Subject: A spraying drone for our range

Hello,

We build field sprayers and sell them through farm dealers. Growers keep asking for something that can treat wet ground, steep plots and small fields where a tractor can't go. We want to add a battery-powered spraying quadcopter, about 500 a year, sold under our name and repaired in the dealers' workshops.

It carries 20 litres of liquid. At the coarse setting it should put out at least 7 litres a minute, and the pilot must be able to change from coarse to fine drops in flight. One battery has to take a full tank out, spray it and bring the aircraft home, so we need six minutes in the air. Our dealers' chargers serve 14-cell lithium packs, 58.8 V when full. Refilling and changing the battery happen at the edge of the field, without tools. The aircraft should hold its height over the crop, notice obstacles ahead and give the pilot a view forward.

It travels on a pick-up. Folded by hand, with nothing taken off, it must fit on 950 x 950 mm and stand no higher than 650 mm. Two people lift it down, so with its battery and an empty tank it should weigh no more than 25 kg. It takes off from a platform on our trailer, where the turning rotors have 2.3 m of room each way.

It flies in its own spray, fertiliser included, and is hosed down every evening.

On price we aim at the middle of the market: growers compare us with the cheap ones, but they come back to the dealer when something breaks. How and where it is made is up to you.

Kind regards

---

**What 20 litres ask of the rotors**

I budget 22 kg for the aircraft with its battery. With 20 kg of liquid that is 42 kg, or 412 N in hover. The structure is sized for 210 N at each rotor, about twice the hover load.

1. **Rotors of 924 mm on a 1,480 mm diagonal.** Their axes stand 964 mm apart lengthways and 1,123 mm across, which leaves 40 mm between the front and rear circles. Rotors of 762 mm would need about 21% more induced power for the same lift, since it goes with 1/diameter. Larger ones need longer arms, and folded length is limited.

2. **Direct drive.** Each bought 96 x 16 mm motor set is rated at 5 N m, with a 9 N m peak. Hover at 42 kg needs an estimated 4.4 N m. A smaller motor with a belt would put that belt in the spray. Two sealed 6001 bearings carry each rotor.

3. **Folding blades in carbon fibre and epoxy,** pressed round an aluminium insert that takes the pivot's wear. Glass cloth lies between the two, as carbon would corrode aluminium in the spray. Spinning pulls the blades straight. Glass-filled nylon would be cheaper, but warm and moist it would start to flutter at an estimated 4,600 rpm, against a top speed of 4,300. At that top speed its root would see an estimated 93 MPa beside the insert, where moist nylon breaks at about 105. Carbon is several times as strong and stiff.

**Folding long arms beside a full tank**

4. **The arms fold sideways on upright pins.** Folded down, a 512 mm arm would hit the ground from a hinge 329 mm high. Folded up, its latch would carry the lift: 210 N x 512 mm = 108 N m. On an upright pin the two lugs take that moment, and the latch sees mainly the rotor's 9 N m. A thumb screw wedges the hook on with 800 N at 53 mm from the pin, which is 42 N m.

5. **Carbon tubes, 35 x 1.5 mm.** At the tube screws' holes, 210 N x 468 mm over about 1,020 mm³ gives 96 MPa, even if the bond there carries nothing. The holes' edges see about three times that, which the tube's maker must confirm.

6. **The rear arms lie 52 mm above the front ones,** so both pairs fold along the same line. The rear pod's ear reaches 30 mm down and the front tube 17.5 mm up, which leaves 4.5 mm. An unlatched arm's droop may take an estimated 2.9 mm of that.

7. **A bonded frame of four box beams and four milled nodes.** Welding would soften 6061-T6 and pull the hinges out of line. A side beam sees at most 210 N x 482 mm = 101 N m, and about 40 MPa at its tank-screw holes, or 120 at their edges, against a yield of about 240.

**Liquid that leaves during the flight**

8. **The tank sits near the middle, with the battery behind it.** A tank 200 mm off centre would move the balance by 20 x 200 / 42 = 95 mm as it empties. The belly hangs between the side beams with 4 mm each side, and the crown rests on four rubber seats.

9. **Spinning discs make the drops.** With pressure nozzles, drop size and flow change together. A disc's speed sets the drops separately. Two 4 L/min pumps feed a disc under each rear arm, in the downwash. Throwing 4 L/min off a 93 mm rim at 3,300 rpm takes 0.067 kg/s x 346 rad/s x (0.0465 m)² = 0.05 N m, the motor's rating. Finer drops therefore mean less flow: 0.8 L/min a disc at 15,000 rpm.

10. **The nozzles swing up 97 degrees before folding.** Hanging 237 mm down, they would strike the front arms.

**Power, ground and wash-down**

11. **An 18 Ah pack slides down two rails onto floating contacts,** and two catches hold it. Hover at 42 kg takes about 4 x 32 = 128 A; the socket carries 200 A.

12. **Stainless skids, 24 x 1 mm.** Their 42 mm bends stretch the outside by 12/42 = 29%, which would crack aluminium. The front feet reach 242 mm ahead of the frame's middle. With both rear arms folded, both front arms open and no battery, front arms, rear arms and the rest put the balance at an estimated (4.7 x 453 + 5.5 x 275 + 9.2 x 41) / 19.4 = 207 mm. Feet that ended at 216 mm would leave only 9 mm.

13. **The arms' leads and the spray hoses run inside beams and tubes.** Three conduits run through each side beam. Loose turns in each arm tube give the 55 mm that a fold draws out. The main board sits in a gasketed aluminium case, and each speed controller is potted.

14. **Sensing is bought:** an obstacle radar, a height radar and a camera between two lamps.

**How the pieces are made at 500 a year**

- Nodes, arm sockets, controller housings and hubs: milled aluminium, with inside corners rounded for the cutter. Castings would still need their hinge and spigot faces machined.
- Motor bases, bells and shafts: turned; the bases and bells are then milled.
- Beams and rails: sawn stock. The beams' ends are milled, as the inside of stock section varies.
- Pod clamps, leg sockets and radar mount: sawn from extrusions, so each keeps one main section.
- Decks, hub plates and busbars: laser cut. The battery cage is also folded.
- Tank: rotationally moulded HDPE, 3 mm thick. Its threaded necks and inserts are spin-welded on.
- Hood, chin, rear cover and brackets: injection moulded, with draft. The threads of tank cap and outlet nut are cut afterwards, which costs less here than a core that unscrews.
- Blades: carbon cloth and epoxy, pressed in heated moulds, with draft.
- Skids: bent over a mandrel.
- Flat seals, mats and pads: cut on steel-rule dies.
- Motor sets, bearings, speed controllers, pumps, valves, radars and battery: bought.

**Order of assembly**

1. Bond and screw beams and nodes in a jig, with the conduits inside.
2. Fit the nose deck with the open board case, then pumps and chin.
3. Bolt on the landing gear with its radars.
4. Build each arm complete, then hang it on its pin.
5. Fit battery cage, rear deck, busbars, power box and rear cover.
6. Lower in the tank and screw it to the side beams.
7. Close the board case, fit the hood and slide in the battery.

For service, an arm comes off at its hinge pin once its leads, and at the rear the hose, are disconnected and drawn out. The hood comes off before the tank.

**Verdict on each target**

- 20 L: not shown yet. The tank holds an estimated 21 L to the brim; a first moulding must be measured, and the crown raised if it falls short.
- 7 L/min, coarse: to be tested. The pumps are rated at 8 L/min together, but 3.5 L/min at 3,300 rpm already takes 0.044 of a disc motor's 0.05 N m, before its shaft seal's friction. If that exceeds 0.006 N m, a stronger motor is needed.
- Coarse to fine in flight: done by disc speed, at reduced flow. Drop sizes are to be tested. A full tank on one battery is missed with the finest drops: 20 / 1.6 = 12.5 minutes. That needs stronger disc motors, or the buyer's leave to fill less, which isn't in yet.
- Six minutes: to be tested. 18 Ah / 128 A is 8.4 minutes at 42 kg. At the 45 kg that the pieces and a full tank add up to, the current rises by about a tenth, which leaves 7.6 minutes, or 6.1 with a fifth left in the pack. That is hardly any margin. Pumps, disc motors, leads and hoses aren't in it, nor is the emptying tank: a whole flight has to be summed.
- 14-cell pack, 58.8 V: met.
- Refilling and battery change without tools: met, by a screw cap and finger catches.
- Height, obstacles and forward view: fitted, to be tested in flight.
- Folded size: met, 831 x 857 x 560 mm. The raised nozzles set the width.
- 25 kg: missed. The pieces add up to an estimated 25.1 kg before leads and hoses, 3 kg over my budget. Lift is then still 840 N against 441 N, but hover takes about 9 x 110 / 210 = 4.7 of the motors' rated 5 N m, which a run on a thrust stand must confirm. At least 0.1 kg and the weight of leads and hoses must come out of nodes, pod clamps and controller housings, whose stresses then need recalculating, as does the speed controllers' cooling.
- Room for turning rotors: met, 1,888 x 2,047 mm.
- Spray and wash-down: to be tested.
- Dealer repair: partly shown. Arms, pumps and tank come off, but how to replace a bent beam or node, which are bonded, has to be worked out.
- 500 a year: the processes suit it.
- Mid-market price: not costed, which must be done before release.

**What can still break, fall or tip**

- A carbon blade weighs about 151 g, where nylon would weigh 132, so at top speed its root sees an estimated 93 x 151 / 132 = 106 MPa. Carbon should stand several times that, and flutter should start well above 4,300 rpm, but both depend on how the cloth is laid. The blades must pass a spin test for both.
- Four rotors leave no spare if one fails: the aircraft comes down. The flight controller must then stop the other rotors within half a second. It must also keep the aircraft under 10 m above the ground and 6 m/s, inside a boundary 30 m clear of people, the crew included. None of this is in the model yet. The rotors still turning may add an estimated 4 m/s, and down a slope of 30 degrees the ground drops 2.9 m in that half second, so the fall then lasts 2.3 s: 10 m/s x (0.5 + 2.3) s = 28 m. Half the aircraft's width adds 1 m and sliding more, so the boundary must be widened.
- Fold one side after the other, rear arm first. With both rear arms folded, both front arms open and no battery, the balance lies an estimated 35 mm behind the front feet's ends, or 23 mm if all blades point ahead. At a height of about 350 mm, that is enough for a slope of 3 degrees. On a steeper one it can tip onto its nose, so the battery must stay in during folding, which moves the balance back to about 125 mm ahead of the frame's middle. The aircraft has no label for this yet.

The lighter nodes, pod clamps and controller housings are not in the model that follows. They, the blades' spin test, the costing and the other open points above hold up its release, and the weight stays a miss until it is off.

design.py (build123d, millimetres) builds the pieces and their assembly, and ends with product, the parts list, where each made piece names the folder of its shop programs. Part 1 of 5:

FILE: design.py
"""Folding quadcopter that sprays crops. X runs from nose to tail, Y to the aircraft's right, Z up from the floor."""

import math
from functools import cache
from typing import NamedTuple

from build123d import *


SIDES = (-1, 1)  # left and right, or front and rear

# ---- Rotors and arms. An arm's frame lies on the tube's axis under the motor, X outward.
WHEELBASE, ROTOR_X, ARM_HEADING = 1480, 482, 53
ROTOR_Y = math.sqrt((WHEELBASE / 2) ** 2 - ROTOR_X**2)
FRONT_ARM_Z, REAR_ARM_Z = 329, 381  # the rear arms fold over the front ones, with room for an unlatched arm's droop
ARM_LENGTH, FOLD_ANGLE = 512, 180 - ARM_HEADING
TUBE_D, TUBE_WALL, TUBE_ROOT, TUBE_TIP = 35, 1.5, 10, 10
ROTOR_PHASES = (139, 40, 46, 136)  # front left, front right, rear left, rear right

# ---- Centre frame
BEAM_W, BEAM_H, BEAM_WALL, BEAM_Z = 20, 50, 2, 365  # stock box section 50 x 20 x 2
BEAM_TOP, BEAM_BOTTOM = BEAM_Z + BEAM_H / 2, BEAM_Z - BEAM_H / 2
SIDE_BEAM_Y, SIDE_BEAM_END, CROSS_BEAM_X, CROSS_BEAM_END = 142, 121, 210, 72
# The section's inside varies by up to 0.7, so each end is milled to size; its spigot is bonded in with epoxy, at under 3 MPa at full thrust, and screwed.
BEAM_SEAT, BEAM_SEAT_R, SPIGOT_LENGTH, GLUE_LINE, SPIGOT_SCREWS = (16.4, 46.4), 3.2, 25, 0.1, (7, 18)
# Three conduits run through each side beam from chamber to chamber, clear of the tank's sleeves and the clips' nuts.
CONDUITS = {"Hose conduit": (10, 2.1, 11.5), "Power conduit": (14, -0.1, -1.1), "Trunk conduit": (7, -3.6, -11.8)}  # diameter, then outward and up from the beam's axis
CONDUIT_WALL, CONDUIT_END, WAY_DEPTH = 0.5, 134, 46
HOSE_WAY_D, HOSE_BUSH = 13, 12  # from each pump into its front node
NODE_BACK, NODE_WALL, NODE_FLOOR, NODE_R, SPINE_X, TOWER_Y, WING_H, WING_Y = -43, 3, 5, 10.5, -30, 106, 10, 80.5
NODE_FLANK_Y, FRONT_WALL_Z, FRONT_WALL_X, LEAD_NOTCH_V = 151.5, 381, 145, -40  # a front node's chamber is walled up to the hood

# ---- Arm fold. A hinge's frame lies on the tube's axis beside the pin, Y toward the side that the arm folds to.
PIN_D, PIN_Y, PIN_HEAD_D, PIN_HEAD_H, BUSH_D, BUSH_LENGTH, BUSH_FLANGE = 10, 22, 15, 2.5, 12, 12, 1
STOP_X, LUG_TIP, LUG_Z, LUG_POCKET = -11, 12, 30, 2.5
SOCKET_H, SOCKET_D, SOCKET_END, SLEEVE_START, SOCKET_WAY_D, LINER_BORE, TUBE_SCREW_X = 44, 46, 56, 20, 26, 23, 44
FORK_GAP = SOCKET_H + 2 * BUSH_FLANGE + 0.2
CATCH_X, CATCH_D, LATCH_X, LATCH_Y, LATCH_PIN_D, LATCH_H, LATCH_TRAVEL = 2, 6, 28, -31, 5, 12, 15
HOOK_REACH, HOOK_WEDGE, HOOK_TAKE_UP, LATCH_BACK = 4, 8, 2, -13  # the hook's face is a wedge that draws the socket onto its stop
DOWEL_GRIP, LATCH_PLAY = 0.02, 0.03  # reamers under and over size
EAR_END, EAR_H, EAR_TIP = 44, 24, -41.5
# 0.35 N m on the lock screw wedges the hook on with 800 N: 42 N m about the hinge, where the rotor's peak torque is 9.
LOCK_X, LOCK_D, LOCK_LENGTH, LOCK_HEAD, LOCK_TURNS = 50, 6, 25, (24, 6), 7
SPRING_X, SPRING_D, SPRING_WIRE, SEAT_Y, SPRING_LENGTH, SPRING_FREE, SPRING_COILS = 39, 7.5, 0.9, -21.5, 17, 25, 8

# ---- Motor pod and motor, heights from the tube's axis
CLAMP_D, CLAMP_FROM, CLAMP_TO, CLAMP_SEAMS, CLAMP_SEAM = 42, -50, 48, (-21, 23), (2, 1.5)
CLAMP_EAR_W, CLAMP_EAR_Z, CLAMP_EAR_TO, CLAMP_SLIT, CLAMP_SCREW_Z, CLAMP_SCREWS = 13, -30, 28, 2, -25.5, (-36, -4)
CLAMP_EAR_BEVEL, CLOCK_X = (8, 5), 1  # the screw at CLOCK_X enters the tube and sets the rotor's axis upright
SADDLE_Z, POD_W, POD_FROM, POD_TO, POD_BOTTOM, POD_TOP, POD_ROOF = 15, 58, -81, 46, 21, 40, 3
FIN_TOP, FIN_TO, FIN_SLOPE, FIN_COUNT, FIN_GAP = 52, -49, 8, 6, 6.5
MOTOR_SCREWS = [(x, y) for x in (-25, 25) for y in (-25, 25)]
RISER_X, RISER_D, PHASE_R, PHASE_ANGLE = 22, 24, 35.5, 18
BULLET_D, PHASE_HOLE, SEAL_GRIP = 5.5, 7.5, 0.3  # a bullet's sleeved cup is 7 across; rubber is so much tighter than its lead and its hole
BAY_HALF, BAY_TO, POTTING_TO, BAY_SEAL_FROM, BAY_SEAL_LAND, BAY_SEAL_T, BAY_SEAL_SEAT = 19.5, 41.5, -8, -16, 2.3, 2, 1.6
ESC_FROM, ESC_TO, ESC_W, ESC_ROWS, ESC_POLE_Y = -77, -4, 38, (26.5, 33.5), 5.5  # all its leads plug into the end that faces the riser
RISER_TURNS = {"power": (24, -2), "signal": (17, 7)}  # x at which the leads turn up through the riser, and their height in the tube
BASE_D, BASE_FLANGE_TOP, BASE_TOP, BASE_VENTS, VENT_R, VENT_H = 84, 47, 69, 24, 3.25, 4
STATOR_D, STATOR_H, STATOR_BORE, STATOR_Z, STATOR_TEETH, MAGNETS, AIR_GAP = 96, 16, 60, 53, 36, 42, 0.4
BEARING_BORE, BEARING_D, BEARING_W, BEARING_ZS = 12, 28, 8, (46, 59)  # 6001-2RS
MOTOR_D, RING_WALL, RING_Z, RING_TOP, BELL_SPIGOT, BELL_WEB, MOTOR_TOP = 103, 1.3, 48, 75, 3, 4.5, 81
SHAFT_HEAD_D, SHAFT_HEAD_H = 17, 3

# ---- Propeller, 36 inch class; heights from the motor's top
PIVOT_R, EYE_D, EYE_H, PIVOT_BUSH_D, PIVOT_BUSH_BORE, FRICTION_T, WASHER_T = 36, 35, 14, 10, 6.2, 1, 1.6
INSERT_D, INSERT_GROOVE = 24, (2.5, 0.5)
WAVE_D, WAVE_GAP = 18, 1.2  # a wave spring under each blade gives 0.4 N m of friction, one and a half times its weight's moment
HUB_D, HUB_W, HUB_FLOOR, HUB_PLATE_T, HUB_PCD, POST_X, POST_W = 44, 26, 9, 3, 31, 15.7, 4.5
HUB_TOP = HUB_FLOOR + WAVE_GAP + EYE_H + 2 * FRICTION_T
BLADE_ROWS = [  # from the pivot: leading and trailing edge across, their heights, thickness
    (7, 14, -14, 0, 0, 9),
    (24, 14.5, -15.5, 0.5, -0.5, 6.5),
    (55, 21, -31, 4.5, -6, 6.4),
    (95, 27, -48, 7.5, -14.5, 6.4),
    (130, 28, -54, 8, -18, 6.4),
    (170, 26, -47, 7.5, -12.5, 6.4),
    (230, 23, -39, 6, -7.5, 5.8),
    (310, 18, -30, 4, -4.5, 4.5),
    (380, 9, -22, 1.5, -3.5, 3),
    (412, 1, -17, 0, -2.5, 2),
    (426, -7, -13, -1.3, -2, 1.5),
]
AIRFOIL = [(0, 0.25), (0.06, 0.62), (0.16, 0.9), (0.32, 1), (0.55, 0.85), (0.8, 0.5), (1, 0.25)]  # along the chord, share of the thickness
BLADE_LAND, BLADE_CAMBER_FROM, GATE_PAD_D = 0.45, 55, 6
EYE_BACK = -17  # a flat behind the eye, to set the blade by when its flash is trimmed
SHANK_FULL, SHANK_TO = 0.75, 130  # toward the root the section fills out by this share, for stiffness in torsion
STRAP_HALF, STRAP_TIP_HALF, STRAP_FROM, STRAP_TO, STRAP_BLEND = 13.8, 11.5, 18, 42, 10  # two straps leave the eye at its full height and fade into the blade
CORE_HALF, CORE_TRAIL, CORE_TO, CORE_SKIN, CORE_R = 9.8, -7.5, 45, 1.5, 1  # a pocket in each face cores out the root between them
CORE_WEBS = (3.5, 3.5, 6, 7.5)  # between the pockets, thicker from row to row until they run out

# ---- Nozzle, in the rear arm's frame
COLLAR_X, COLLAR_LENGTH, COLLAR_D, KNOB_D, KNOB_FLUTES = -66, 30, 41, 24, 12
STOP_RING_LENGTH, STOP_RING_EAR_Z, STOP_RING_SCREW_Z = 8, -28, -24.5
STOP_PIN_D, STOP_PIN_R, STOP_PIN_DEPTH, STOP_PIN_LENGTH = 6, 24.3, 9, 14  # runs from the pod clamp's ear to its saddle
STOP_PIN_ANGLE = math.degrees(math.asin((CLAMP_EAR_W + STOP_PIN_D) / 2 / STOP_PIN_R))
SWIVEL = 90 + math.degrees(math.asin((SADDLE_Z - STOP_PIN_D / 2) / STOP_PIN_R)) - STOP_PIN_ANGLE
STEM_X, STEM_W, STEM_TOP, STEM_END, STEM_SCREW_ZS = 18, 22, -27, -50, (-32.5, -44.5)
PORT_X, PORT_SIZE, PORT_LINING = -128, (32, 15), 1  # hose and lead leave the tube at mid height, where bending strains it least
BRACKET_WALL, BRACKET_PLAY, BRACKET_WASHER_T, BRACKET_RAKE = 3, 0.2, 0.8, 23
BRACKET_ROOT_R, BRACKET_EDGE_R = 1.5, 3  # inside and outside, where the flanges meet the web
NOZZLE_X, PIPE_X, PIPE_D, PASSAGE_D, PIPE_BOSS_D, PIPE_BOSS_H = -13, 18, 7.4, 4.2, 12, 3
PIPE_SEAT_D, PIPE_SEAT, PIPE_FLOAT, SEAT_LEAD_IN, PIPE_EDGE = 7.5, 6, 0.5, 0.5, 0.3
PIPE_RING, PIPE_GROOVE_W, PIPE_GROOVE_AT = (6, 1), 1.3, 2  # an O-ring's bore and cord, squeezed by a quarter; its groove's middle from each end
TENON_XS, TENON_TOP, TENON_BOLT_X, TENON_BOLT_ZS, BRACKET_TOE = (-48, -24), -132, -42.5, (-137.5, -155), -27
FEED_X, VALVE_THREAD, VALVE_STEM, FITTING_H, CHECK_D, CHECK_XS = -32, 10, 8, 11, 8, (-27, -15)
DOME_D, DOME_TOP, LUG_TOP, HEAD_FLANGE_D, HEAD_FLANGE_TOP, PASSAGE_Z, HEAD_BACK = 31, -150, -161, 42, -168, -169, -50
BARREL_TOP, BARREL_LENGTH, BARREL_D, BARREL_CORE_D, BARREL_FINS, TIE_R = -177, 34, 43, 39, 7, 16.8
FOOT_D, FOOT_H, WELL_R, SPINNER_D, SPINNER_SHAFT_D = 41, 11, 9.5, 28, 5
DISC_Z, DISC_TOP_D, DISC_D, DISC_H, DISC_WALL, DISC_RIBS = -223, 72, 93, 14, 2, 18

# ---- Landing gear: corners of a skid's centre line as x and height
# The skids are thin stainless tube, as aluminium would crack at this radius
SKID_D, SKID_WALL, SKID_BEND_R, SKID_Y, SKID_LEAN, LEG_RAKE = 24, 1, 42, 161, 12, 20
SLEEVE_D, SLEEVE_BORE, SLEEVE_LENGTH, SLEEVE_XS = 35, SKID_D - 0.6, 76, (-204, 240)  # the front ones lie as far forward as the bend allows, against tipping while the arms are folded
SKID_Z = SLEEVE_D / 2
SKID_CORNERS = [(-303.2, SKID_Z), (-121, SKID_Z), (-55, 97), (103, 97), (180, SKID_Z), (352, SKID_Z)]
LEG_SOCKET_D, LEG_SOCKET_LENGTH, LEG_SOCKET_SOLID, LEG_EAR_W, LEG_SCREW_R, LEG_SCREW_ZS, LEG_BOLT_Y = 31, 50, 17, 12, 18.5, (-28, -43), 8
LEG_SLIT, SLIT_SAW_D = 2, 50

# ---- Radars
RADAR_Z, RADAR_TUBE_D, RADAR_TUBE_WALL, RADAR_TUBE_INSET, RADAR_TILT, RADAR_MOUNT_W = 175, 18, 1.5, 20, 12, 44
RADAR_FACE, RADAR_SIZE, RADAR_RISE, RADAR_SCREWS = -14, (20, 62, 62), 21, [(y, z) for y in (-14, 14) for z in (20, 38)]
RADAR_BACK, ALTIMETER_BOSS, ALTIMETER_SEAM = (10, 56, 50), (8, 4), 7
ALTIMETER_TOP, ALTIMETER_SIZE, ALTIMETER_SCREWS = -18, (64, 84, 22), [(x, y) for x in (-23, 23) for y in (-14, 14)]
LEG_CLAMP_D, LEG_CLAMP_LENGTH, LEG_CLAMP_REACH, LEG_CLAMP_SCREW, LEG_CLAMP_HALF = 29, 34, 36, 29, 13.5

# ---- Shells and tank share the aircraft's own lines. A facet is three corners on the right half.
SHELL_WALL, SHELL_BLEND, SEAM, WELL_FLOOR = 2.5, 5, 0.3, 2.2
CREASE_R, BOSS_ROOT_R, WELL_FLOOR_R = 2.5, 1.2, 0.4  # under the hood's cheeks, and round the screw wells
SHUT_DRAFT = 4  # of a moulding's open edges, where the mould's halves shut on each other
NOSE_LINE = [(-327, 0), (-327, 54), (-258, 135), (-200, 157), (-141, 157)]  # plan at the seam
NOSE_LINE_Z, SKIRT_DRAFT = 325, 2
NOSE_SEAM = [(-335, 305), (-325, 305), (-300, 334), (-255, 344), (-200, 360), (-143, 364)]  # side view
HOOD_TOP = [((-327, 0, 333), (-327, 54, 333), (-265, 0, 380)), ((-265, 0, 380), (-265, 70, 380), (-141, 0, 452))]
HOOD_SHOULDER = ((-262, 135, 361), (-265, 70, 380), (-140, 157, 395))
HOOD_CHEEK = ((-265, 66, 380), (-141, 73, 452), (-141, 120, 405))
HOOD_RIDGE = [((-262, 0, 379), (-262, 20, 379), (-215, 0, 415)), ((-215, 0, 415), (-215, 20, 415), (-141, 0, 459)), ((-215, 6, 415), (-141, 8, 459), (-141, 30, 447))]
HOOD_CHANNEL = [((-262, 0, 383), (-262, 40, 383), (-141, 0, 447)), ((-262, 42, 383), (-141, 42, 447), (-141, 50, 453))]  # the ridge rises out of it
HOOD_END = (-146, 480)
CHIN_Z, CHIN_END, CHIN_NOTCH = 254.5, -199, (-232, 296)
CHIN_FACETS = [((-327, 0, 305), (-327, 54, 305), (-316, 0, CHIN_Z)), ((-327, 54, 305), (-258, 135, 305), (-316, 50, CHIN_Z)), ((-258, 135, 305), (-200, 157, 305), (-247, 118, CHIN_Z))]
LEG_NOTCH = (-243.5, 84, 134.5)
HOOD_SCREWS = [(-305, 54), (-248, 116)]
CHIN_SCREWS = [(-290, -48), (-290, 48), (-CROSS_BEAM_X, 12)]
LAMP_Z, LAMP_Y, LAMP_D, CAMERA_D, BEZEL_H, BEZEL_T, BEZEL_SCREW_Y = 274, 31, 22, 16, 28, 11, 14
COVER_FROM, COVER_TO, COVER_Z, COVER_SCREW = 97, 222, REAR_ARM_Z + LUG_Z, (204, 94)
COVER_FACETS = [((97, 0, 450), (97, 90, 450), (150, 0, 448)), ((150, 0, 448), (150, 90, 448), (222, 0, 439)), ((120, 108, 449), (205, 100, 441), (160, 146, COVER_Z + 2)),
                ((97, 149, COVER_Z), (160, 148, COVER_Z), (100, 132, 437)), ((165, 146, COVER_Z), (222, 106, COVER_Z), (210, 103, 438))]
BOX_FROM, BOX_TO, BOX_HALF, BOX_TOP, BOX_SCREWS = 223, 275, 104, 437, [(238, 94), (262, 94)]

TANK_WALL, TANK_BLEND, TANK_SEAT_T = 3, 16, 5
TANK_HALF, TANK_FRONT, TANK_BACK, TANK_LEDGE, TANK_CORNER_R = 128, -196, 94, BEAM_TOP + TANK_SEAT_T, 42
LEDGE_R = 9  # the crown's lower edge is rounded clear of the rear arms' clips
TANK_HUMP = 442  # the belly's front rises into the room under the hood
TANK_TOP, TANK_BROW, TANK_WIDE, TANK_BILGE, TANK_KEEL, TANK_SUMP = 513, -138, 172, 187, 174, 177
TANK_CROWN = [((TANK_BROW, 0, 487), (TANK_BROW, 50, 487), (-90, 0, TANK_TOP)), ((70, 0, TANK_TOP), (70, 50, TANK_TOP), (TANK_BACK, 0, 492)),
              ((0, TANK_WIDE, 450), (50, TANK_WIDE, 450), (0, 156, 488)), ((0, 156, 488), (50, 156, 488), (0, 112, TANK_TOP)),
              ((TANK_BROW, 76, 478), (TANK_BROW, 130, 397), (-100, TANK_WIDE, 424)), ((TANK_BROW, 72, 486), (-80, 112, TANK_TOP), (-80, 158, 484))]
TANK_BELLY = [((TANK_FRONT, 0, 258), (TANK_FRONT, 50, 258), (-135, 0, 214)), ((TANK_FRONT, 0, 388), (TANK_FRONT, 50, 388), (TANK_BROW, 0, TANK_HUMP)),
              ((TANK_FRONT, 92, 388), (TANK_BROW, 76, TANK_HUMP), (TANK_BROW, 118, 400)),
              ((-21, 0, TANK_KEEL), (29, 0, TANK_KEEL + 4), (-21, TANK_HALF, TANK_BILGE)), ((-21, 0, TANK_KEEL), (-71, 0, TANK_KEEL + 3), (-21, TANK_HALF, TANK_BILGE))]
SENSOR_AT, SENSOR_D, SENSOR_HOLE, SENSOR_FLANGE, SENSOR_THREAD = (-106, 24), 12, 18, 2, 12  # as low as the slanted front allows
PANEL_XS, PANEL_ZS, PANEL_DEPTH, SCOOP_AT, SCOOP_R = (-112, -18), (248, 330), 2, (-192, 144, 258), 62
SEAT_XS, SEAT_SIZE, SEAT_R = (-62, 42), (44, 16), 3
TANK_SCREW_XS, TANK_SCREW_Z, TANK_INSERT_HOLE, TANK_INSERT_FLANGE, TANK_INSERT_THREAD, TANK_SLEEVE_D = (-75, 22), 345.8, 12, 2, 9, 7
CAP_AT, CAP_TILT, CAP_H, CAP_WALL, CAP_SKIRT, CAP_LUGS, NECK_D, NECK_PITCH, FILLER_D, VENT_D, GASKET_T = (-56, 0, TANK_TOP + 38), 8, 31, 3, 2.5, 6, 100, 4, 80, 7, 2
NECK_CORE, OUTLET_CORE, SEAL_SEAT = 95.7, 29.8, 1.8  # the threads' minor diameters, which also hold the seals
GASKET_D, GASKET_FREE_T, NECK_LIP_D, NECK_BORE, NECK_FOOT, NECK_THREAD = NECK_CORE + 0.8, 3, 95, 86, -CAP_H - 1, 17  # four turns of thread
OUTLET_X, OUTLET_Z, OUTLET_D, OUTLET_PITCH, OUTLET_BORE, OUTLET_HOLE, NUT_H, NUT_FLOOR, NUT_RIBS, ELBOW_THREAD = -21, TANK_SUMP - 18, 32, 2, 20, 24, 21, 4, 12, 12
NUT_BOSS_D, ELBOW_SEAT, STRAINER_RIM = 19, 12, 2.5  # the rim is squeezed to 2

# ---- Battery bay, decks and what they carry
VOLTS = 58.8
PACK_FROM, PACK_TO, PACK_HALF, PACK_TOP, PLUG_TO, PLUG_HALF, PLUG_Z = 98, 185, 86, 447, 207, 30, 424
CONTACT_AT, CONTACT_SIZE, CONTACT_FLOAT, SHROUD_SIZE = (198, 11), (6, 10, 17), 1, (12, 40, 7)
CAGE_FROM, CAGE_TO, CAGE_HALF, CAGE_Z, CAGE_T, CAGE_FLANGE = 118, 186, 89, 239, 3, 136
RAIL_X, RAIL_W, RAIL_T, RAIL_ZS, RAIL_SCREW_ZS, RAIL_PLAY = 142, 10, 6, (246, 388), (256, 322), 0.3
CAGE_SLOT_W, CAGE_SLOT_R, CAGE_SLOT_PITCH, CAGE_SLOT_ZS, CAGE_SCREWS = 9, 2, 20, ((254, 299), (305, 325)), [(155, 127), (178, 111)]
NOSE_DECK_T, DECK_T, REAR_DECK_FROM, SPACER_AF, COVER_SPACER, CHIN_SPACER = 3, 2, 190, 7, 40, 80
RIVET_NUTS = {3: (5, 7), 4: (6, 9)}  # by thread: hole, and length as set
# Two foam pads, squeezed by a third, lift the pack with some 130 N, twice its weight, and hold its catches against the rear deck over 1 of tolerance either way.
PAD_SIZE, PAD_AT, PAD_T, PAD_FREE_T, PACK_CATCH, PLUG_GAP = (48, 25), (144, 58), 4, 6, 1.8, 2.5  # pads and rails carry the pack, never its plug
DECK_SCREW_YS = (-32, 34)
CLIP_XS, CLIP_W, CLIP_WALL, CLIP_LIP, CLIP_FOOT, CLIP_HEEL, CLIP_SCREW_DROP, CLIP_SCREW_PITCH = (-30, 52), 22, 4.5, (11.2, 14), 5, 10, 26, 9
BOARD_T, POWER_BOARD_X, POWER_BOARD_SIZE, POWER_BOARD_Z, POWER_BOARD_HOLES = 1.6, 254, (32, 172), 420, [(-1, -60), (-1, 60)]
BUSBAR_XS, BUSBAR_Z, BUSBAR_SIZE, BUSBAR_T, TAIL_HALF, TERMINAL_DEPTH = (244, 262), 405, (14, 58), 3, 10, 9  # plus, then minus
RING_LUG_Y, RING_LUG_T, RING_LUG_D, RING_LUG_BARREL, DISC_SPRING_T = 21, 1, 6, (9, 17), 1.2
BOX_WINDOW, SEAL_HALF, SEAL_ZS, SEAL_T, MAT_T, MAT_FREE_T = (86, 430), 92, (394.5, 433), 4, 2, 3
POWER_D, PHASE_D, TRUNK_D, NOZZLE_LEAD_D, SIGNAL_D, THIN_D, COAX_D = 5.5, 4.5, 5, 4, 3, 2, 1.2
# The hub board lies in a sealed case on the nose deck, which takes its heat. Heights are from the deck's top; on the board, u runs to the left and v aft.
CASE_X, CASE_SIZE, CASE_WALL, CASE_FLOOR, CASE_R, CASE_CUTTER_R, CASE_RELIEF = -251, (60, 174, 19.5), 3, 1.5, 5.2, 3.2, (46, 2.5)  # the relief passes over the pumps' nuts
CASE_POST_D, CASE_BOSS_D, GASKET_GAP, CASE_GASKET_T, CASE_GASKET_W = 8, 7, 2, 3, 4
CASE_POSTS = [(end * (CASE_SIZE[0] - CASE_POST_D) / 2, side * (CASE_SIZE[1] + CASE_POST_D) / 2) for end in SIDES for side in SIDES]
LID_T, LID_ROOF, LID_H, LID_DOME_XS, LID_DOME_HALF = 2, 1.5, 8, (-19, 28), 85
CASE_VENT_Y, CASE_VENT_D, COAX_Y, GROMMET_WALL, GROMMET_LIP = 60, 3, -60, 1.25, 1
HUB_BOARD_X, HUB_BOARD_H, HUB_BOARD_SIZE, HUB_BOARD_HOLES = -247, 8.5, (140, 46), [(u, v) for u in (-51, 51) for v in (-19, 19)]
PUMP_X, PUMP_Z, PUMP_D, PUMP_Y, PUMP_LENGTH, PUMP_HEAD, PUMP_SCREWS = -252, 312, 44, 16, 78, 32, [(-16, 7), (16, 25)]  # screwed on from below
METER_AT, METER_SIZE, METER_OUT, METER_SCREWS = (-222, -48), (42, 56, 25), (-222, 0), [(-236, -34), (-236, -62)]
METER_LEAD, SENSOR_LEAD, LEAD_HOLE_D = (-222, -40), (-208, -16), 8  # a lead's hole passes its plug
HOSE_D, SUCTION_D = 8, 10
LEAD_SLOT_X, LEAD_SLOT, PUMP_LEAD_AT, SOCKET_SCREWS = -290, (12, 78), (-262, 104), [(196, -24), (196, 24)]
MODULES = {"Flight controller": (-26.5, 33, 10), "Positioning module": (0, 18, 5), "Power module": (26.5, 33, 10)}  # middle and length along the board, and height
MODULE_V, MODULE_W, MODULE_SCREW_PITCH, MODULE_FOOT, MODULE_SOCKET_H = 4, 34, 25, 6.5, 4.5
HUB_END_U, HUB_END_SOCKETS = 69, {"trunk": (8, 3.2, TRUNK_D), "arm": (-4, 2.2, SIGNAL_D), "pump": (-15, 3.2, SIGNAL_D)}  # at both ends: place along the end, height over the board and lead
HUB_SOCKETS, HUB_SOCKET_V, HUB_SOCKET_H = {"radar": 33, "altimeter": 22, "left lamp": 11, "camera": 0, "right lamp": -11, "meter": -22, "level": -33}, -22, 2.2  # they open forward
POWER_WAYS = {(1, 0): 57, (-1, 0): 65, (1, 1): 73, (-1, 1): 81}  # y in the lead seal, by the arm's end and the busbar
POWER_SOCKETS = {"arm": (16, 2.2, SIGNAL_D), "trunk": (29, 3.8, TRUNK_D), "nozzle": (44, 3.8, NOZZLE_LEAD_D)}  # y, height over the board and lead; they open forward
POWER_SOCKET_X, RADIO_AT, RADIO_SOCKET, RADIO_HOLE = 241, (249, 425), (264, 70), 11  # the radios' sockets open toward the middle
PEG_BACK, PEG_D, SMALL_PEG_BACK, SMALL_PEG_D, SMALL_PEG_PITCH = 4.6, 3, 3.3, 1.7, 5  # behind the mouths of Micro-Fit and Nano-Fit sockets


# ---- Shared features
PITCH = {3: 0.5, 4: 0.7, 5: 0.8, 6: 1, 8: 1.25, 10: 1, 12: 1}  # M10 and M12 are fine
CLEARANCE = {3: 3.4, 4: 4.5, 5: 5.5, 6: 6.6}
UP, DOWN = (0, 0, 1), (0, 0, -1)
FROM_BELOW = (Align.CENTER, Align.CENTER, Align.MIN)


class Bore(NamedTuple):
    """A hole of full diameter to depth. A blind one ends in the drill's point, a blind thread three pitches further on."""

    at: tuple
    along: tuple
    d: float
    depth: float
    kind: str = "plain"  # or "tapped", "reamed", "flat"
    blind: bool = False


def sin(angle):
    return math.sin(math.radians(angle))


def cos(angle):
    return math.cos(math.radians(angle))


def tan(angle):
    return math.tan(math.radians(angle))


def outline(corners):
    """A face through corners (u, v) or (u, v, radius)."""
    if sum(a[0] * b[1] - a[1] * b[0] for a, b in zip(corners, [*corners[1:], corners[0]])) < 0:
        corners = corners[::-1]
    points, ends = [Vector(c[:2]) for c in corners], []
    with BuildSketch() as sketch:
        with BuildLine():
            for k, corner in enumerate(corners):
                back, on = ((points[j % len(points)] - points[k]).normalized() for j in (k - 1, k + 1))
                reach = corner[2] / tan(back.get_angle(on) / 2) if len(corner) > 2 else 0
                ends.append((points[k] + back * reach, points[k] + on * reach))
                if reach:
                    TangentArc(*ends[k], tangent=-back)
            for (_, start), (end, _) in zip(ends, ends[1:] + ends[:1]):
                if (end - start).length > 1e-6:
                    Line(start, end)
        make_face()
    return sketch.sketch


def merged(radius, *faces):
    """Faces as one outline, with its inside corners rounded for the cutter."""
    with BuildSketch() as sketch:
        add(list(faces))
        offset(amount=radius)
        offset(amount=-radius)
    return sketch.sketch


def disc(d, x=0, y=0):
    return Face(Wire.make_circle(d / 2, Plane((x, y, 0))))


def both_halves(corners):
    """The corners of one half, and those of its mirror image across the first axis."""
    return [*corners, *((c[0], -c[1], *c[2:]) for c in reversed(corners) if c[1])]


def prism(corners, start, end, plane=Plane.XY, taper=0):
    """Corners or a sketch on a plane, extruded between two offsets."""
    with BuildPart() as part:
        with BuildSketch(plane.offset(start)):
            add(corners if isinstance(corners, Sketch) else outline(corners))
        extrude(amount=end - start, taper=taper)
    return part.part


def turned(profile):
    """A profile of (radius, z) corners, revolved about Z."""
    with BuildPart() as part:
        with BuildSketch(Plane.XZ):
            add(outline(profile))
        revolve(axis=Axis.Z)
    return part.part


def ring(bore, d, start, end):
    return turned([(bore / 2, start), (d / 2, start), (d / 2, end), (bore / 2, end)])


def rod(start, along, d, length):
    return Solid.make_cylinder(d / 2, length, Plane(start, z_dir=along))


def block(xs, ys, zs, r=0):
    """A box between pairs of coordinates, with upright edges of radius r."""
    corners = [(xs[0], ys[0]), (xs[1], ys[0]), (xs[1], ys[1]), (xs[0], ys[1])]
    return prism([(*c, r) if r else c for c in corners], *zs)


def holes(bores):
    """What the drills take away."""
    solids = []
    for bore in bores:
        r, depth = bore.d / 2, bore.depth
        profile = [(0, 0), (r, 0), (r, depth)]
        if bore.blind and bore.kind == "tapped":
            r, depth = r - PITCH[bore.d] / 2, depth + 3 * PITCH[bore.d]
            profile += [(r, bore.depth), (r, depth)]
        point = r / tan(59) if bore.blind and bore.kind != "flat" else 0
        solids.append(Plane(bore.at, z_dir=bore.along).location * turned([*profile, (0, depth + point)]))
    return solids


def mirrored(part):
    with BuildPart() as other:
        add(part.mirror(Plane.XZ))
    return other.part


def facet_plane(corners, inside):
    a, b, c = map(Vector, corners)
    normal = (b - a).cross(c - a).normalized()
    return Plane(a, z_dir=normal if normal.dot(a - Vector(inside)) > 0 else -normal)


def faceted(stock, facets, inside, wall=0):
    """The stock, cut back to each facet and its mirror image, or to one wall under them."""
    with BuildPart() as part:
        add(stock)
        for corners in facets:
            plane = facet_plane(corners, inside).offset(-wall)
            split(bisect_by=plane, keep=Keep.BOTTOM)
            if abs(plane.z_dir.Y) > 1e-6:
                split(bisect_by=Plane((plane.origin.X, -plane.origin.Y, plane.origin.Z), z_dir=(plane.z_dir.X, -plane.z_dir.Y, plane.z_dir.Z)), keep=Keep.BOTTOM)
    return part.part


def side_view(corners):
    """An outline of (x, z) corners, drawn right across the aircraft."""
    return prism(corners, -250, 250, Plane.XZ)


def height_on(corners, x, y):
    plane = facet_plane(corners, (0, 0, 0))
    return plane.origin.Z - (plane.z_dir.X * (x - plane.origin.X) + plane.z_dir.Y * (abs(y) - plane.origin.Y)) / plane.z_dir.Z


def facing(at, normal):
    """The place of a screw whose head looks along normal."""
    return Plane(at, z_dir=normal).location


def point(place, *at):
    return tuple((place * Pos(*at)).position)


def way(place, *along):
    return tuple((place * Pos(*along)).position - place.position)


# ---- Where the limbs lie
class Arm(NamedTuple):
    name: str
    end: int  # -1 front, 1 rear
    side: int  # -1 left, 1 right

    @property
    def hand(self):
        """1: folds anticlockwise seen from above, and its rotor turns clockwise."""
        return self.end * self.side

    @property
    def z(self):
        return REAR_ARM_Z if self.end > 0 else FRONT_ARM_Z

    @property
    def heading(self):
        return self.hand * ARM_HEADING + 90 * (1 - self.end)

    @property
    def pod(self):
        return Pos(self.end * ROTOR_X, self.side * ROTOR_Y, self.z) * Rot(0, 0, self.heading)

    @property
    def node(self):
        return self.pod * Pos(-ARM_LENGTH, 0, 0)

    @property
    def hinge(self):
        return self.node * Rot(90 * (1 - self.hand), 0, 0)

    @property
    def hub(self):
        return self.pod * Pos(0, 0, MOTOR_TOP) * Rot(0, 0, ROTOR_PHASES[ARMS.index(self)] - self.heading)

    @property
    def pivots(self):
        return [self.hub * Rot(0, 0, turn) * Pos(PIVOT_R, 0, HUB_FLOOR) for turn in (0, 180)]


ARMS = [Arm("front left", -1, -1), Arm("front right", -1, 1), Arm("rear left", 1, -1), Arm("rear right", 1, 1)]
REAR_ARMS = ARMS[2:]
HINGE_X, HINGE_Y = ROTOR_X - ARM_LENGTH * cos(ARM_HEADING), ROTOR_Y - ARM_LENGTH * sin(ARM_HEADING)
FOLDED_Y = HINGE_Y + PIN_Y * cos(ARM_HEADING) + PIN_Y
LEG_SEAT_Z = {-1: FRONT_ARM_Z - LUG_Z, 1: BEAM_BOTTOM}
LEG_SLANT = math.degrees(math.acos(cos(LEG_RAKE) * cos(SKID_LEAN)))
LEG_AZIMUTH = math.degrees(math.atan2(cos(LEG_RAKE) * sin(SKID_LEAN), sin(LEG_RAKE)))
CAP_PLACE = Pos(*CAP_AT) * Rot(0, -CAP_TILT, 0)


def in_node(x, y, *rest):
    """A point of the frame's rear right quarter, in the hinge's frame."""
    dx, dy = x - HINGE_X, y - HINGE_Y
    return (dx * cos(ARM_HEADING) + dy * sin(ARM_HEADING), dy * cos(ARM_HEADING) - dx * sin(ARM_HEADING), *rest)


def from_node(u, v):
    return HINGE_X + u * cos(ARM_HEADING) - v * sin(ARM_HEADING), HINGE_Y + u * sin(ARM_HEADING) + v * cos(ARM_HEADING)


def on_line(u, x=None, y=None):
    """The point of the hinge's line X = u that lies at the frame's x or y."""
    x0, y0 = from_node(u, 0)
    return (u, (x0 - x) / sin(ARM_HEADING) if y is None else (y - y0) / cos(ARM_HEADING))


def leg_point(end, z):
    """The right leg's centre line at a height, front (-1) or rear (1)."""
    x0, z0 = SKID_CORNERS[-1 if end > 0 else 0]
    return x0 - end * (z - z0) / cos(SKID_LEAN) * tan(LEG_RAKE), SKID_Y - (z - SKID_Z) * tan(SKID_LEAN), z


def leg_seat(arm):
    """The middle of a leg socket's top face; X is the way that the leg leans out."""
    x, y, z = leg_point(arm.end, LEG_SEAT_Z[arm.end])
    return Pos(x, arm.side * y, z) * Rot(0, 0, arm.hand * LEG_AZIMUTH + 90 * (1 - arm.end))


# ---- Nose shells
def skirt_facets(lean):
    """The nearly upright band round the nose, leaning in upward (1) or downward (-1)."""
    facets = []
    for a, b in zip(NOSE_LINE, NOSE_LINE[1:]):
        inward = Vector(b[1] - a[1], a[0] - b[0]).normalized() * 10 * tan(SKIRT_DRAFT)
        facets.append(((*a, NOSE_LINE_Z), (*b, NOSE_LINE_Z), (a[0] + inward.X, a[1] + inward.Y, NOSE_LINE_Z + 10 * lean)))
    return facets


def blended(part, radius, keep):
    """Rounds the edges whose middle passes keep."""
    with BuildPart() as smooth:
        add(part)
        fillet([edge for edge in smooth.edges() if keep(edge.center())], radius)
    return smooth.part


@cache
def hood_body(wall=0):
    """A low shoulder, a cabin with steep cheeks on it, and a ridge along the middle."""
    inside, floor, back = (-200, 0, 340), 280 - wall, -120 + wall
    stock = block((-400, back), (-200, 200), (floor, 500))
    free = lambda middle: middle.Z > floor + 1 and middle.X < back - 1
    with BuildPart() as body:
        add(blended(faceted(stock, [*skirt_facets(1), *HOOD_TOP, HOOD_SHOULDER], inside, wall), SHELL_BLEND - wall, free))
        cabin = faceted(block((-262, back), (-125, 125), (360, 500)), [HOOD_TOP[1], HOOD_CHEEK], (-150, 0, 380), wall)
        if wall:
            cabin = blended(cabin, CREASE_R, lambda middle: middle.Z > HOOD_CHEEK[-1][2] and middle.X < back - 1)
        add(cabin & faceted(stock, skirt_facets(1), inside, wall + 8))
        add(faceted(block((-270, back + 1), (-70, 70), (370, 500)), HOOD_CHANNEL, (-200, 0, 480), -wall), mode=Mode.SUBTRACT)
        add(faceted(block((-262, back), (-50, 50), (365, 500)), HOOD_RIDGE, (-150, 0, 380), wall))
    return body.part


def hood_parting():
    """What lies under and behind the hood's rim."""
    return side_view([(-420, NOSE_SEAM[0][1]), *NOSE_SEAM[1:-1], (NOSE_LINE[-1][0], NOSE_SEAM[-1][1]), HOOD_END, (HOOD_END[0], 520), (-60, 520), (-60, 240), (-420, 240)])


def screw_well(x, y, floor, top):
    """The boss and the pocket of an M3 screw sunk into a shell; the boss stands on floor."""
    rise = top - floor
    boss = turned([(0, 0), (5.2, 0), (5.2 + rise * tan(2), rise), (0, rise)])
    pocket = turned([(0, -1), (1.7, -1), (1.7, WELL_FLOOR), (3.3, WELL_FLOOR, WELL_FLOOR_R), (3.3 + (rise + 5) * tan(2), rise + 5), (0, rise + 5)])
    return Pos(x, y, floor) * boss, Pos(x, y, floor) * pocket


HOOD_SEATS = [(x, side * y, z) for (x, y), z in zip(HOOD_SCREWS, (BEAM_BOTTOM, BEAM_BOTTOM - NOSE_DECK_T + 25)) for side in SIDES]


def hood_wells():
    return [screw_well(x, y, z, z + 18) for x, y, z in HOOD_SEATS]


def make_hood():
    with BuildPart() as hood:
        add(hood_body())
        add(hood_body(SHELL_WALL), mode=Mode.SUBTRACT)
        add(hood_parting(), mode=Mode.SUBTRACT)
        for boss, pocket in hood_wells():
            add(boss & hood_body(SHELL_WALL / 2))
            fillet(hood.edges(Select.NEW).filter_by(GeomType.ELLIPSE), BOSS_ROOT_R)
            add(pocket, mode=Mode.SUBTRACT)
    return hood.part


@cache
def chin_body(wall=0):
    back, top = -180 + wall, 380 + wall
    stock = block((-400, back), (-200, 200), (CHIN_Z + wall, top))
    body = faceted(stock, [*skirt_facets(-1)[:3], *CHIN_FACETS], (-250, 0, 300), wall)
    return blended(body, SHELL_BLEND - wall, lambda middle: middle.Z < top - 1 and middle.X < back - 1)


def chin_parting():
    """What lies above and behind the chin's rim."""
    (x0, z0), (x1, z1), (notch_x, notch_z) = *NOSE_SEAM[3:5], CHIN_NOTCH
    seam = [(x, z - SEAM) for x, z in [(-420, NOSE_SEAM[0][1]), *NOSE_SEAM[1:4], (notch_x - 3, z0 + (z1 - z0) * (notch_x - 3 - x0) / (x1 - x0))]]
    return side_view([*seam, (notch_x, notch_z), (CHIN_END - 2.5, notch_z), (CHIN_END, CHIN_Z), (-120, CHIN_Z), (-120, 420), (-420, 420)])


def bezel_place():
    """On the chin's front face: Z looks ahead and a little down, X across."""
    plane = facet_plane(CHIN_FACETS[0], (-250, 0, 300))
    x = plane.origin.X - plane.z_dir.Z * (LAMP_Z - plane.origin.Z) / plane.z_dir.X
    return Plane((x, 0, LAMP_Z), x_dir=(0, -1, 0), z_dir=plane.z_dir).location


def chin_bores():
    place = bezel_place()
    sizes = [(0, LEAD_HOLE_D), *((side * LAMP_Y, LEAD_HOLE_D) for side in SIDES), *((side * BEZEL_SCREW_Y, CLEARANCE[3]) for side in SIDES)]
    return [Bore(point(place, u, 0, 0), way(place, 0, 0, -1), d, SHELL_WALL + 1) for u, d in sizes]


def leg_notches():
    x, inner, outer = LEG_NOTCH
    return [prism([(x, side * inner, 14), (-170, side * inner), (-170, side * outer), (x, side * outer, 14)], CHIN_Z - 1, CHIN_NOTCH[1] - 2, taper=SHUT_DRAFT) for side in SIDES]


def chin_moulding():
    with BuildPart() as chin:
        add(chin_body())
        add(chin_body(SHELL_WALL), mode=Mode.SUBTRACT)
        add(chin_parting(), mode=Mode.SUBTRACT)
        add(leg_notches(), mode=Mode.SUBTRACT)
        floor_holes = [*((at, CLEARANCE[4]) for at in CHIN_SCREWS), *((at, CLEARANCE[3]) for at in METER_SCREWS), (METER_OUT, SUCTION_D + 2), (METER_LEAD, LEAD_HOLE_D), (SENSOR_LEAD, LEAD_HOLE_D)]
        add([rod((*at, CHIN_Z), UP, d, SHELL_WALL) for at, d in floor_holes], mode=Mode.SUBTRACT)
    return chin.part


def make_chin():
    with BuildPart() as chin:
        add(chin_moulding())
        add(holes(chin_bores()), mode=Mode.SUBTRACT)
    return chin.part


# ---- Rear covers
@cache
def cover_body(wall=0):
    floor, start, end = COVER_Z - 10 - wall, COVER_FROM - 10 - wall, COVER_TO + 10 + wall
    body = faceted(block((start, end), (-200, 200), (floor, 500)), COVER_FACETS, (150, 0, 415), wall)
    return blended(body, SHELL_BLEND - 1 - wall, lambda middle: middle.Z > floor + 1 and start + 1 < middle.X < end - 1)


def cover_parting():
    """What lies under the rear cover's rim and beyond its two open ends."""
    return side_view([(40, 370), (40, 470), (COVER_FROM + 3, 470), (COVER_FROM, COVER_Z), (COVER_TO, COVER_Z), (COVER_TO - 3, 470), (280, 470), (280, 370)])


COVER_SEAT = BEAM_TOP + DECK_T + COVER_SPACER


def cover_wells():
    return [screw_well(COVER_SCREW[0], side * COVER_SCREW[1], COVER_SEAT, COVER_SEAT + 14) for side in SIDES]


def make_rear_cover():
    opening = both_halves([(60, PACK_HALF + 2), (REAR_DECK_FROM + 2, PACK_HALF + 2, 5), (REAR_DECK_FROM + 2, PLUG_HALF + 2, 3), (PLUG_TO + 2, PLUG_HALF + 2, 3)])
    with BuildPart() as cover:
        add(cover_body())
        add(cover_body(SHELL_WALL), mode=Mode.SUBTRACT)
        add(cover_parting(), mode=Mode.SUBTRACT)
        add(prism(opening, COVER_SEAT, 460), mode=Mode.SUBTRACT)
        for boss, pocket in cover_wells():
            add(boss & cover_body(SHELL_WALL / 2))
            add(pocket, mode=Mode.SUBTRACT)
    return cover.part


BOX_FOOT = BEAM_TOP + DECK_T + MAT_T
BOX_GATE = (BOX_FROM, 0, BOX_WINDOW[1])  # a pad over the window and under the rear cover, clear of mat and seal


@cache
def box_body(wall=0):
    foot, lean = BOX_FOOT, (BOX_TOP - BOX_FOOT) * tan(SKIRT_DRAFT)
    sides = [((0, BOX_HALF, foot), (50, BOX_HALF, foot), (0, BOX_HALF - lean, BOX_TOP))]
    sides += [((x, 0, foot), (x, 50, foot), (x + inward * lean, 0, BOX_TOP)) for x, inward in ((BOX_FROM, 1), (BOX_TO, -1))]
    body = faceted(block((200, 300), (-150, 150), (foot - 5 - wall, BOX_TOP - wall)), sides, (240, 0, 410), wall)
    return blended(body, SHELL_BLEND - 1 - wall, lambda middle: middle.Z > foot)


def box_parting():
    """What lies under the box's rim, and the window in its front wall that the lead seal closes."""
    half, top = BOX_WINDOW
    window = [(-half - 2, BOX_FOOT - 1), (half + 2, BOX_FOOT - 1), (half, top, 2), (-half, top, 2)]
    return block((150, 350), (-200, 200), (350, BOX_FOOT)) + prism(window, 150, BOX_FROM + 6, Plane.YZ)


def antenna_place(side):
    """On the power box's side: Z looks out, X along the aircraft."""
    x, z = RADIO_AT
    y = BOX_HALF - (z - BOX_FOOT) * tan(SKIRT_DRAFT)
    return Plane((x, side * y, z), x_dir=(1, 0, 0), z_dir=(0, side * cos(SKIRT_DRAFT), sin(SKIRT_DRAFT))).location


def box_bores():
    return [Bore(point(antenna_place(side), 0, 0, 0), way(antenna_place(side), 0, 0, -1), RADIO_HOLE, SHELL_WALL + 1) for side in SIDES]


def box_wells():
    return [screw_well(x, side * y, COVER_SEAT, BOX_TOP - 1) for x, y in BOX_SCREWS for side in SIDES]

def box_moulding():
    with BuildPart() as box:
        add(box_body())
        add(box_body(SHELL_WALL), mode=Mode.SUBTRACT)
        add(rod(BOX_GATE, (1, 0, 0), GATE_PAD_D, SHELL_WALL))
        add(box_parting(), mode=Mode.SUBTRACT)
        for boss, pocket in box_wells():
            add(boss)
            add(pocket, mode=Mode.SUBTRACT)
    return box.part


def make_power_box():
    with BuildPart() as box:
        add(box_moulding())
        add(holes(box_bores()), mode=Mode.SUBTRACT)
    return box.part


def lug_z(end):
    """The height of a power lead: the front arm's lug lies on the rear arm's, back to back."""
    return BUSBAR_Z + BUSBAR_T + RING_LUG_T - end * RING_LUG_D / 2


def seal_holes():
    """As y, z and diameter."""
    leads = [(y, lug_z(end), POWER_D) for (end, _), y in POWER_WAYS.items()] + [(y, POWER_BOARD_Z + BOARD_T + rise, d) for y, rise, d in POWER_SOCKETS.values()]
    return [(side * y, z - BOX_FOOT, d) for y, z, d in leads for side in SIDES]


def seal_corners():
    low, high = (z - BOX_FOOT for z in SEAL_ZS)
    half = [(TAIL_HALF, BUSBAR_Z - BOX_FOOT), (TAIL_HALF, low), (SEAL_HALF, low), (SEAL_HALF, high, 2)]
    return [*half, *((-c[0], *c[1:]) for c in reversed(half))]


def make_lead_seal():
    """Glued behind the box's window, astride the socket's tail. Each hole is slit to the lower edge, so that it slips over its lead"""
    return plate(seal_corners(), SEAL_T, seal_holes())


def mat_corners():
    return both_halves([(BOX_FROM - 1, BOX_HALF, 4), (BOX_TO, BOX_HALF, 4)])


def mat_holes():
    return [(x, side * y, 7) for x, y in BOX_SCREWS for side in SIDES] + [(POWER_BOARD_X + u, v, STANDOFF_HOLE) for u, v in POWER_BOARD_HOLES]


def make_box_mat():
    """Closed-cell foam: it seals the box's rim, which squeezes it by a third, and insulates the deck under the busbars"""
    return plate(mat_corners(), MAT_FREE_T, mat_holes())


# ---- Tank
def swollen(core, amount):
    """A faceted core, grown all round so that each edge becomes a blend."""
    with BuildPart() as part:
        add(core)
        offset(amount=amount, kind=Kind.ARC)
    return part.part


@cache
def tank_body(wall=0):
    """The belly hangs between the beams and the crown rests on them; a riser on top takes the filler neck."""
    blend, ledge = TANK_BLEND, TANK_LEDGE + wall
    node_face = [(-from_node(NODE_BACK - 9, v)[0], from_node(NODE_BACK - 9, v)[1], z) for v, z in ((0, 300), (20, 300), (0, 350))]
    with BuildPart() as tank:
        plan = both_halves([(TANK_FRONT + blend, TANK_HALF - blend), (TANK_BACK - blend, TANK_HALF - blend, TANK_CORNER_R - blend)])
        add(swollen(faceted(prism(plan, TANK_SUMP + blend, TANK_HUMP), [node_face, *TANK_BELLY], (0, 0, 300), blend), blend - wall))
        # Each flank has a sunk panel, and a scoop beside the front leg.
        (front, back), (low, high) = PANEL_XS, PANEL_ZS
        panel = prism([(x, z, 12) for x, z in ((front, low), (back, low), (back, high), (front, high))], -TANK_HALF - 1, PANEL_DEPTH - TANK_HALF, Plane.XZ, taper=55)
        panel = swollen(panel, wall) if wall else panel
        scoop = Pos(*SCOOP_AT) * Rot(0, 0, 135) * Solid.make_sphere(SCOOP_R + wall)
        add([panel, scoop, mirrored(panel), scoop.mirror(Plane.XZ)], mode=Mode.SUBTRACT)
        with BuildPart() as crown:
            plan = both_halves([(TANK_BROW + blend, TANK_WIDE - blend), (TANK_BACK - 1 - blend, TANK_WIDE - blend, TANK_CORNER_R - blend)])
            add(swollen(faceted(prism(plan, TANK_LEDGE + 2, TANK_TOP - blend), TANK_CROWN, (0, 0, 430), blend), blend - wall))
            split(bisect_by=Plane.XY.offset(ledge), keep=Keep.TOP)
            fillet(crown.edges().group_by(Axis.Z)[0], LEDGE_R - wall)
        if wall:
            fillet([edge for edge in tank.edges(Select.NEW) if ledge - 1 < edge.center().Z < TANK_HUMP and edge.center().X < TANK_BACK - 2 * wall], wall - 0.5)
        neck_top, r = NECK_FOOT - wall, NECK_D / 2 + 2 - wall
        add(CAP_PLACE * turned([(0, -62), (r, -62), (r, neck_top, 6 - wall), (0, neck_top)]))
    return tank.part


def sensor_place():
    """Low on the tank's slanted front; Z looks out."""
    return facing((SENSOR_AT[0], SENSOR_AT[1], height_on(TANK_BELLY[0], *SENSOR_AT)), facet_plane(TANK_BELLY[0], (0, 0, 300)).z_dir)


def tank_fixings(y):
    """Where the four screws that hold the tank cross this distance from the middle; Z looks out."""
    return [facing((x, side * y, TANK_SCREW_Z), (0, side, 0)) for side in SIDES for x in TANK_SCREW_XS]


def tank_bores():
    fittings = [(sensor_place(), SENSOR_HOLE), *((place, TANK_INSERT_HOLE) for place in tank_fixings(TANK_HALF))]
    return [Bore((OUTLET_X, 0, TANK_SUMP), UP, OUTLET_HOLE, TANK_WALL + 2), *(Bore(point(place, 0, 0, 0), way(place, 0, 0, -1), d, TANK_WALL + 2) for place, d in fittings)]


def make_tank():
    with BuildPart() as tank:
        add(tank_body())
        add(tank_body(TANK_WALL), mode=Mode.SUBTRACT)
        add(CAP_PLACE * rod((0, 0, NECK_FOOT), DOWN, FILLER_D, TANK_WALL + 1), mode=Mode.SUBTRACT)
        add(holes(tank_bores()), mode=Mode.SUBTRACT)
    return tank.part


def moulded_thread(core, depth):
    """The radii, at floor and mouth, of a moulded hollow that is threaded afterwards."""
    mouth = core / 2 - 0.15
    return mouth - depth * tan(0.6), mouth


def cap_moulding():
    outer, (floor, mouth) = NECK_D / 2 + CAP_SKIRT, moulded_thread(NECK_CORE, CAP_H - CAP_WALL)
    with BuildPart() as cap:
        add(turned([(0, 0), (outer, 0, 3), (outer + CAP_H * tan(0.6), -CAP_H), (mouth, -CAP_H), (floor, -CAP_WALL), (0, -CAP_WALL)]))
        # Each grip is two ribs with a web, and stands a little above the top.
        grip = both_halves([(outer - 1.5, 8), (outer + 5, 8), (outer + 5, 5.8), (outer + 0.7, 5.6)])
        with PolarLocations(0, CAP_LUGS, start_angle=8):
            add(prism(grip, -CAP_H, 1.5, taper=0.7))
    return cap.part


def make_tank_cap():
    with BuildPart() as cap:
        add(cap_moulding())
        add([rod((0, 0, 0), DOWN, VENT_D, CAP_WALL), rod((0, 0, -CAP_WALL), DOWN, NECK_CORE, CAP_H), rod((0, 0, -CAP_WALL - SEAL_SEAT), DOWN, NECK_D, CAP_H)], mode=Mode.SUBTRACT)
    return cap.part


def nut_moulding():
    """Z = 0 is the floor's inside, where the strainer's rim lies."""
    r, wall, rim = OUTLET_D / 2, 3, NUT_H - NUT_FLOOR
    floor, mouth = moulded_thread(OUTLET_CORE, rim)
    with BuildPart() as nut:
        boss = [(4.8, 0), (4.6, wall - ELBOW_SEAT), (0, wall - ELBOW_SEAT), (0, -ELBOW_SEAT), (NUT_BOSS_D / 2 - 0.2, -ELBOW_SEAT), (NUT_BOSS_D / 2, -NUT_FLOOR, 1)]
        add(turned([*boss, (r + wall, -NUT_FLOOR, 1.5), (r + wall + 0.4, rim), (mouth, rim), (floor, 0)]))
        with PolarLocations(0, NUT_RIBS):
            add(prism([(r + 1, -1.7), (r + wall + 2.2, -1.4), (r + wall + 2.2, 1.4), (r + 1, 1.7)], -rim, 2, Plane(z_dir=DOWN, origin=(0, 0, 0), x_dir=(1, 0, 0)), taper=1))
    return nut.part


def make_outlet_nut():
    with BuildPart() as nut:
        add(nut_moulding())
        add([rod((0, 0, 0), UP, OUTLET_CORE, NUT_H), rod((0, 0, SEAL_SEAT), UP, OUTLET_D, NUT_H), rod((0, 0, 0), DOWN, ELBOW_THREAD, ELBOW_SEAT)], mode=Mode.SUBTRACT)
    return nut.part


def make_cap_gasket():
    """Closed-cell foam, which a hand squeezes by a third."""
    return ring(NECK_BORE, GASKET_D, 0, GASKET_FREE_T)


def make_tank_seat():
    length, width = SEAT_SIZE
    return block((-length / 2, length / 2), (-width / 2, width / 2), (0, TANK_SEAT_T), SEAT_R)


# ---- Centre frame
def box_section(length):
    """Along X, about its middle, with a milled seat for a spigot in each end."""
    with BuildPart() as beam:
        with BuildSketch(Plane.YZ):
            RectangleRounded(BEAM_W, BEAM_H, 1)
            Rectangle(BEAM_W - 2 * BEAM_WALL, BEAM_H - 2 * BEAM_WALL, mode=Mode.SUBTRACT)
        extrude(amount=length / 2, both=True)
        with BuildSketch(*(Plane.YZ.offset(end * length / 2) for end in SIDES)):
            RectangleRounded(*BEAM_SEAT, BEAM_SEAT_R)
        extrude(amount=SPIGOT_LENGTH + 1, both=True, mode=Mode.SUBTRACT)
    return beam.part


def beam_end_bores(end):
    return [Bore((way_x * (end - inset), 0, up * BEAM_H / 2), (0, 0, -up), CLEARANCE[5], BEAM_WALL + 2) for way_x in SIDES for inset in SPIGOT_SCREWS for up in SIDES]


def clip_screw_points():
    """As x and z: the front arm's clip hangs from its screws, the rear arm's stands on them."""
    heights = (FRONT_ARM_Z + CLIP_SCREW_DROP, REAR_ARM_Z - CLIP_SCREW_DROP)
    return [(x + side * CLIP_SCREW_PITCH / 2, z) for x, z in zip(CLIP_XS, heights) for side in SIDES]


def side_beam_bores():
    """Drilled in both walls, so that one piece serves both sides."""
    spots = [(x, z, RIVET_NUTS[3][0]) for x, z in clip_screw_points()] + [(x, TANK_SCREW_Z, TANK_SLEEVE_D + 0.2) for x in TANK_SCREW_XS]
    return beam_end_bores(SIDE_BEAM_END) + [Bore((x, side * BEAM_W / 2, z - BEAM_Z), (0, -side, 0), d, BEAM_WALL + 2) for x, z, d in spots for side in SIDES]


def make_side_beam():
    with BuildPart() as beam:
        add(box_section(2 * SIDE_BEAM_END))
        add(holes(side_beam_bores()), mode=Mode.SUBTRACT)
    return beam.part


DECK_YS = (*DECK_SCREW_YS, CHIN_SCREWS[-1][1])


def cross_beam_bores():
    """The rear beam has the same holes, unused. X here is the aircraft's Y."""
    return beam_end_bores(CROSS_BEAM_END) + [Bore((y, 0, -BEAM_H / 2), UP, RIVET_NUTS[4][0], BEAM_WALL + 2) for y in DECK_YS]


def make_cross_beam():
    with BuildPart() as beam:
        add(box_section(2 * CROSS_BEAM_END))
        add(holes(cross_beam_bores()), mode=Mode.SUBTRACT)
    return beam.part


SPIGOT_HALF_W, SPIGOT_HALF_H = (size / 2 - GLUE_LINE for size in BEAM_SEAT)


def leg_bolt_points(end):
    x, y, _ = leg_point(end, LEG_SEAT_Z[end])
    return [in_node(abs(x) - side * LEG_BOLT_Y * sin(LEG_AZIMUTH), y + side * LEG_BOLT_Y * cos(LEG_AZIMUTH)) for side in SIDES]


def node_bores(end):
    """For the node of a clockwise rotor; the other is its mirror image."""
    z = BEAM_Z - (REAR_ARM_Z if end > 0 else FRONT_ARM_Z)
    floor = LEG_SEAT_Z[end] - BEAM_Z + z
    spots = [in_node(SIDE_BEAM_END - inset, SIDE_BEAM_Y) for inset in SPIGOT_SCREWS] + [in_node(CROSS_BEAM_X, CROSS_BEAM_END - inset) for inset in SPIGOT_SCREWS]
    bores = [Bore((0, PIN_Y, LUG_Z), DOWN, PIN_D, 2 * LUG_Z, "reamed"), Bore((CATCH_X, LATCH_Y, LUG_Z), DOWN, CATCH_D - DOWEL_GRIP, 2 * LUG_Z, "reamed")]
    bores += [Bore((*at, z + SPIGOT_HALF_H), DOWN, 5, 11, "tapped", blind=k > 1) for k, at in enumerate(spots)]
    bores += [Bore((*at, z - SPIGOT_HALF_H), UP, 5, 11 if k > 1 else 7.5, "tapped", True) for k, at in enumerate(spots)]
    bores += [Bore((*at, floor), UP, CLEARANCE[5], (WING_H if end > 0 else NODE_FLOOR) + 1) for at in leg_bolt_points(end)]
    along = (cos(ARM_HEADING), -sin(ARM_HEADING), 0)
    bores += [Bore((*in_node(SIDE_BEAM_END - SPIGOT_LENGTH, SIDE_BEAM_Y + out), z + up), along, d, WAY_DEPTH, blind=True) for d, out, up in CONDUITS.values()]
    if end > 0:
        return bores + [Bore((*in_node(*at), floor), UP, 4, NODE_FLOOR + 2, "tapped") for at in CAGE_SCREWS]
    return bores + [Bore((*in_node(CROSS_BEAM_X, CROSS_BEAM_END), PUMP_Z - FRONT_ARM_Z), (sin(ARM_HEADING), cos(ARM_HEADING), 0), HOSE_WAY_D, 25, blind=True)]
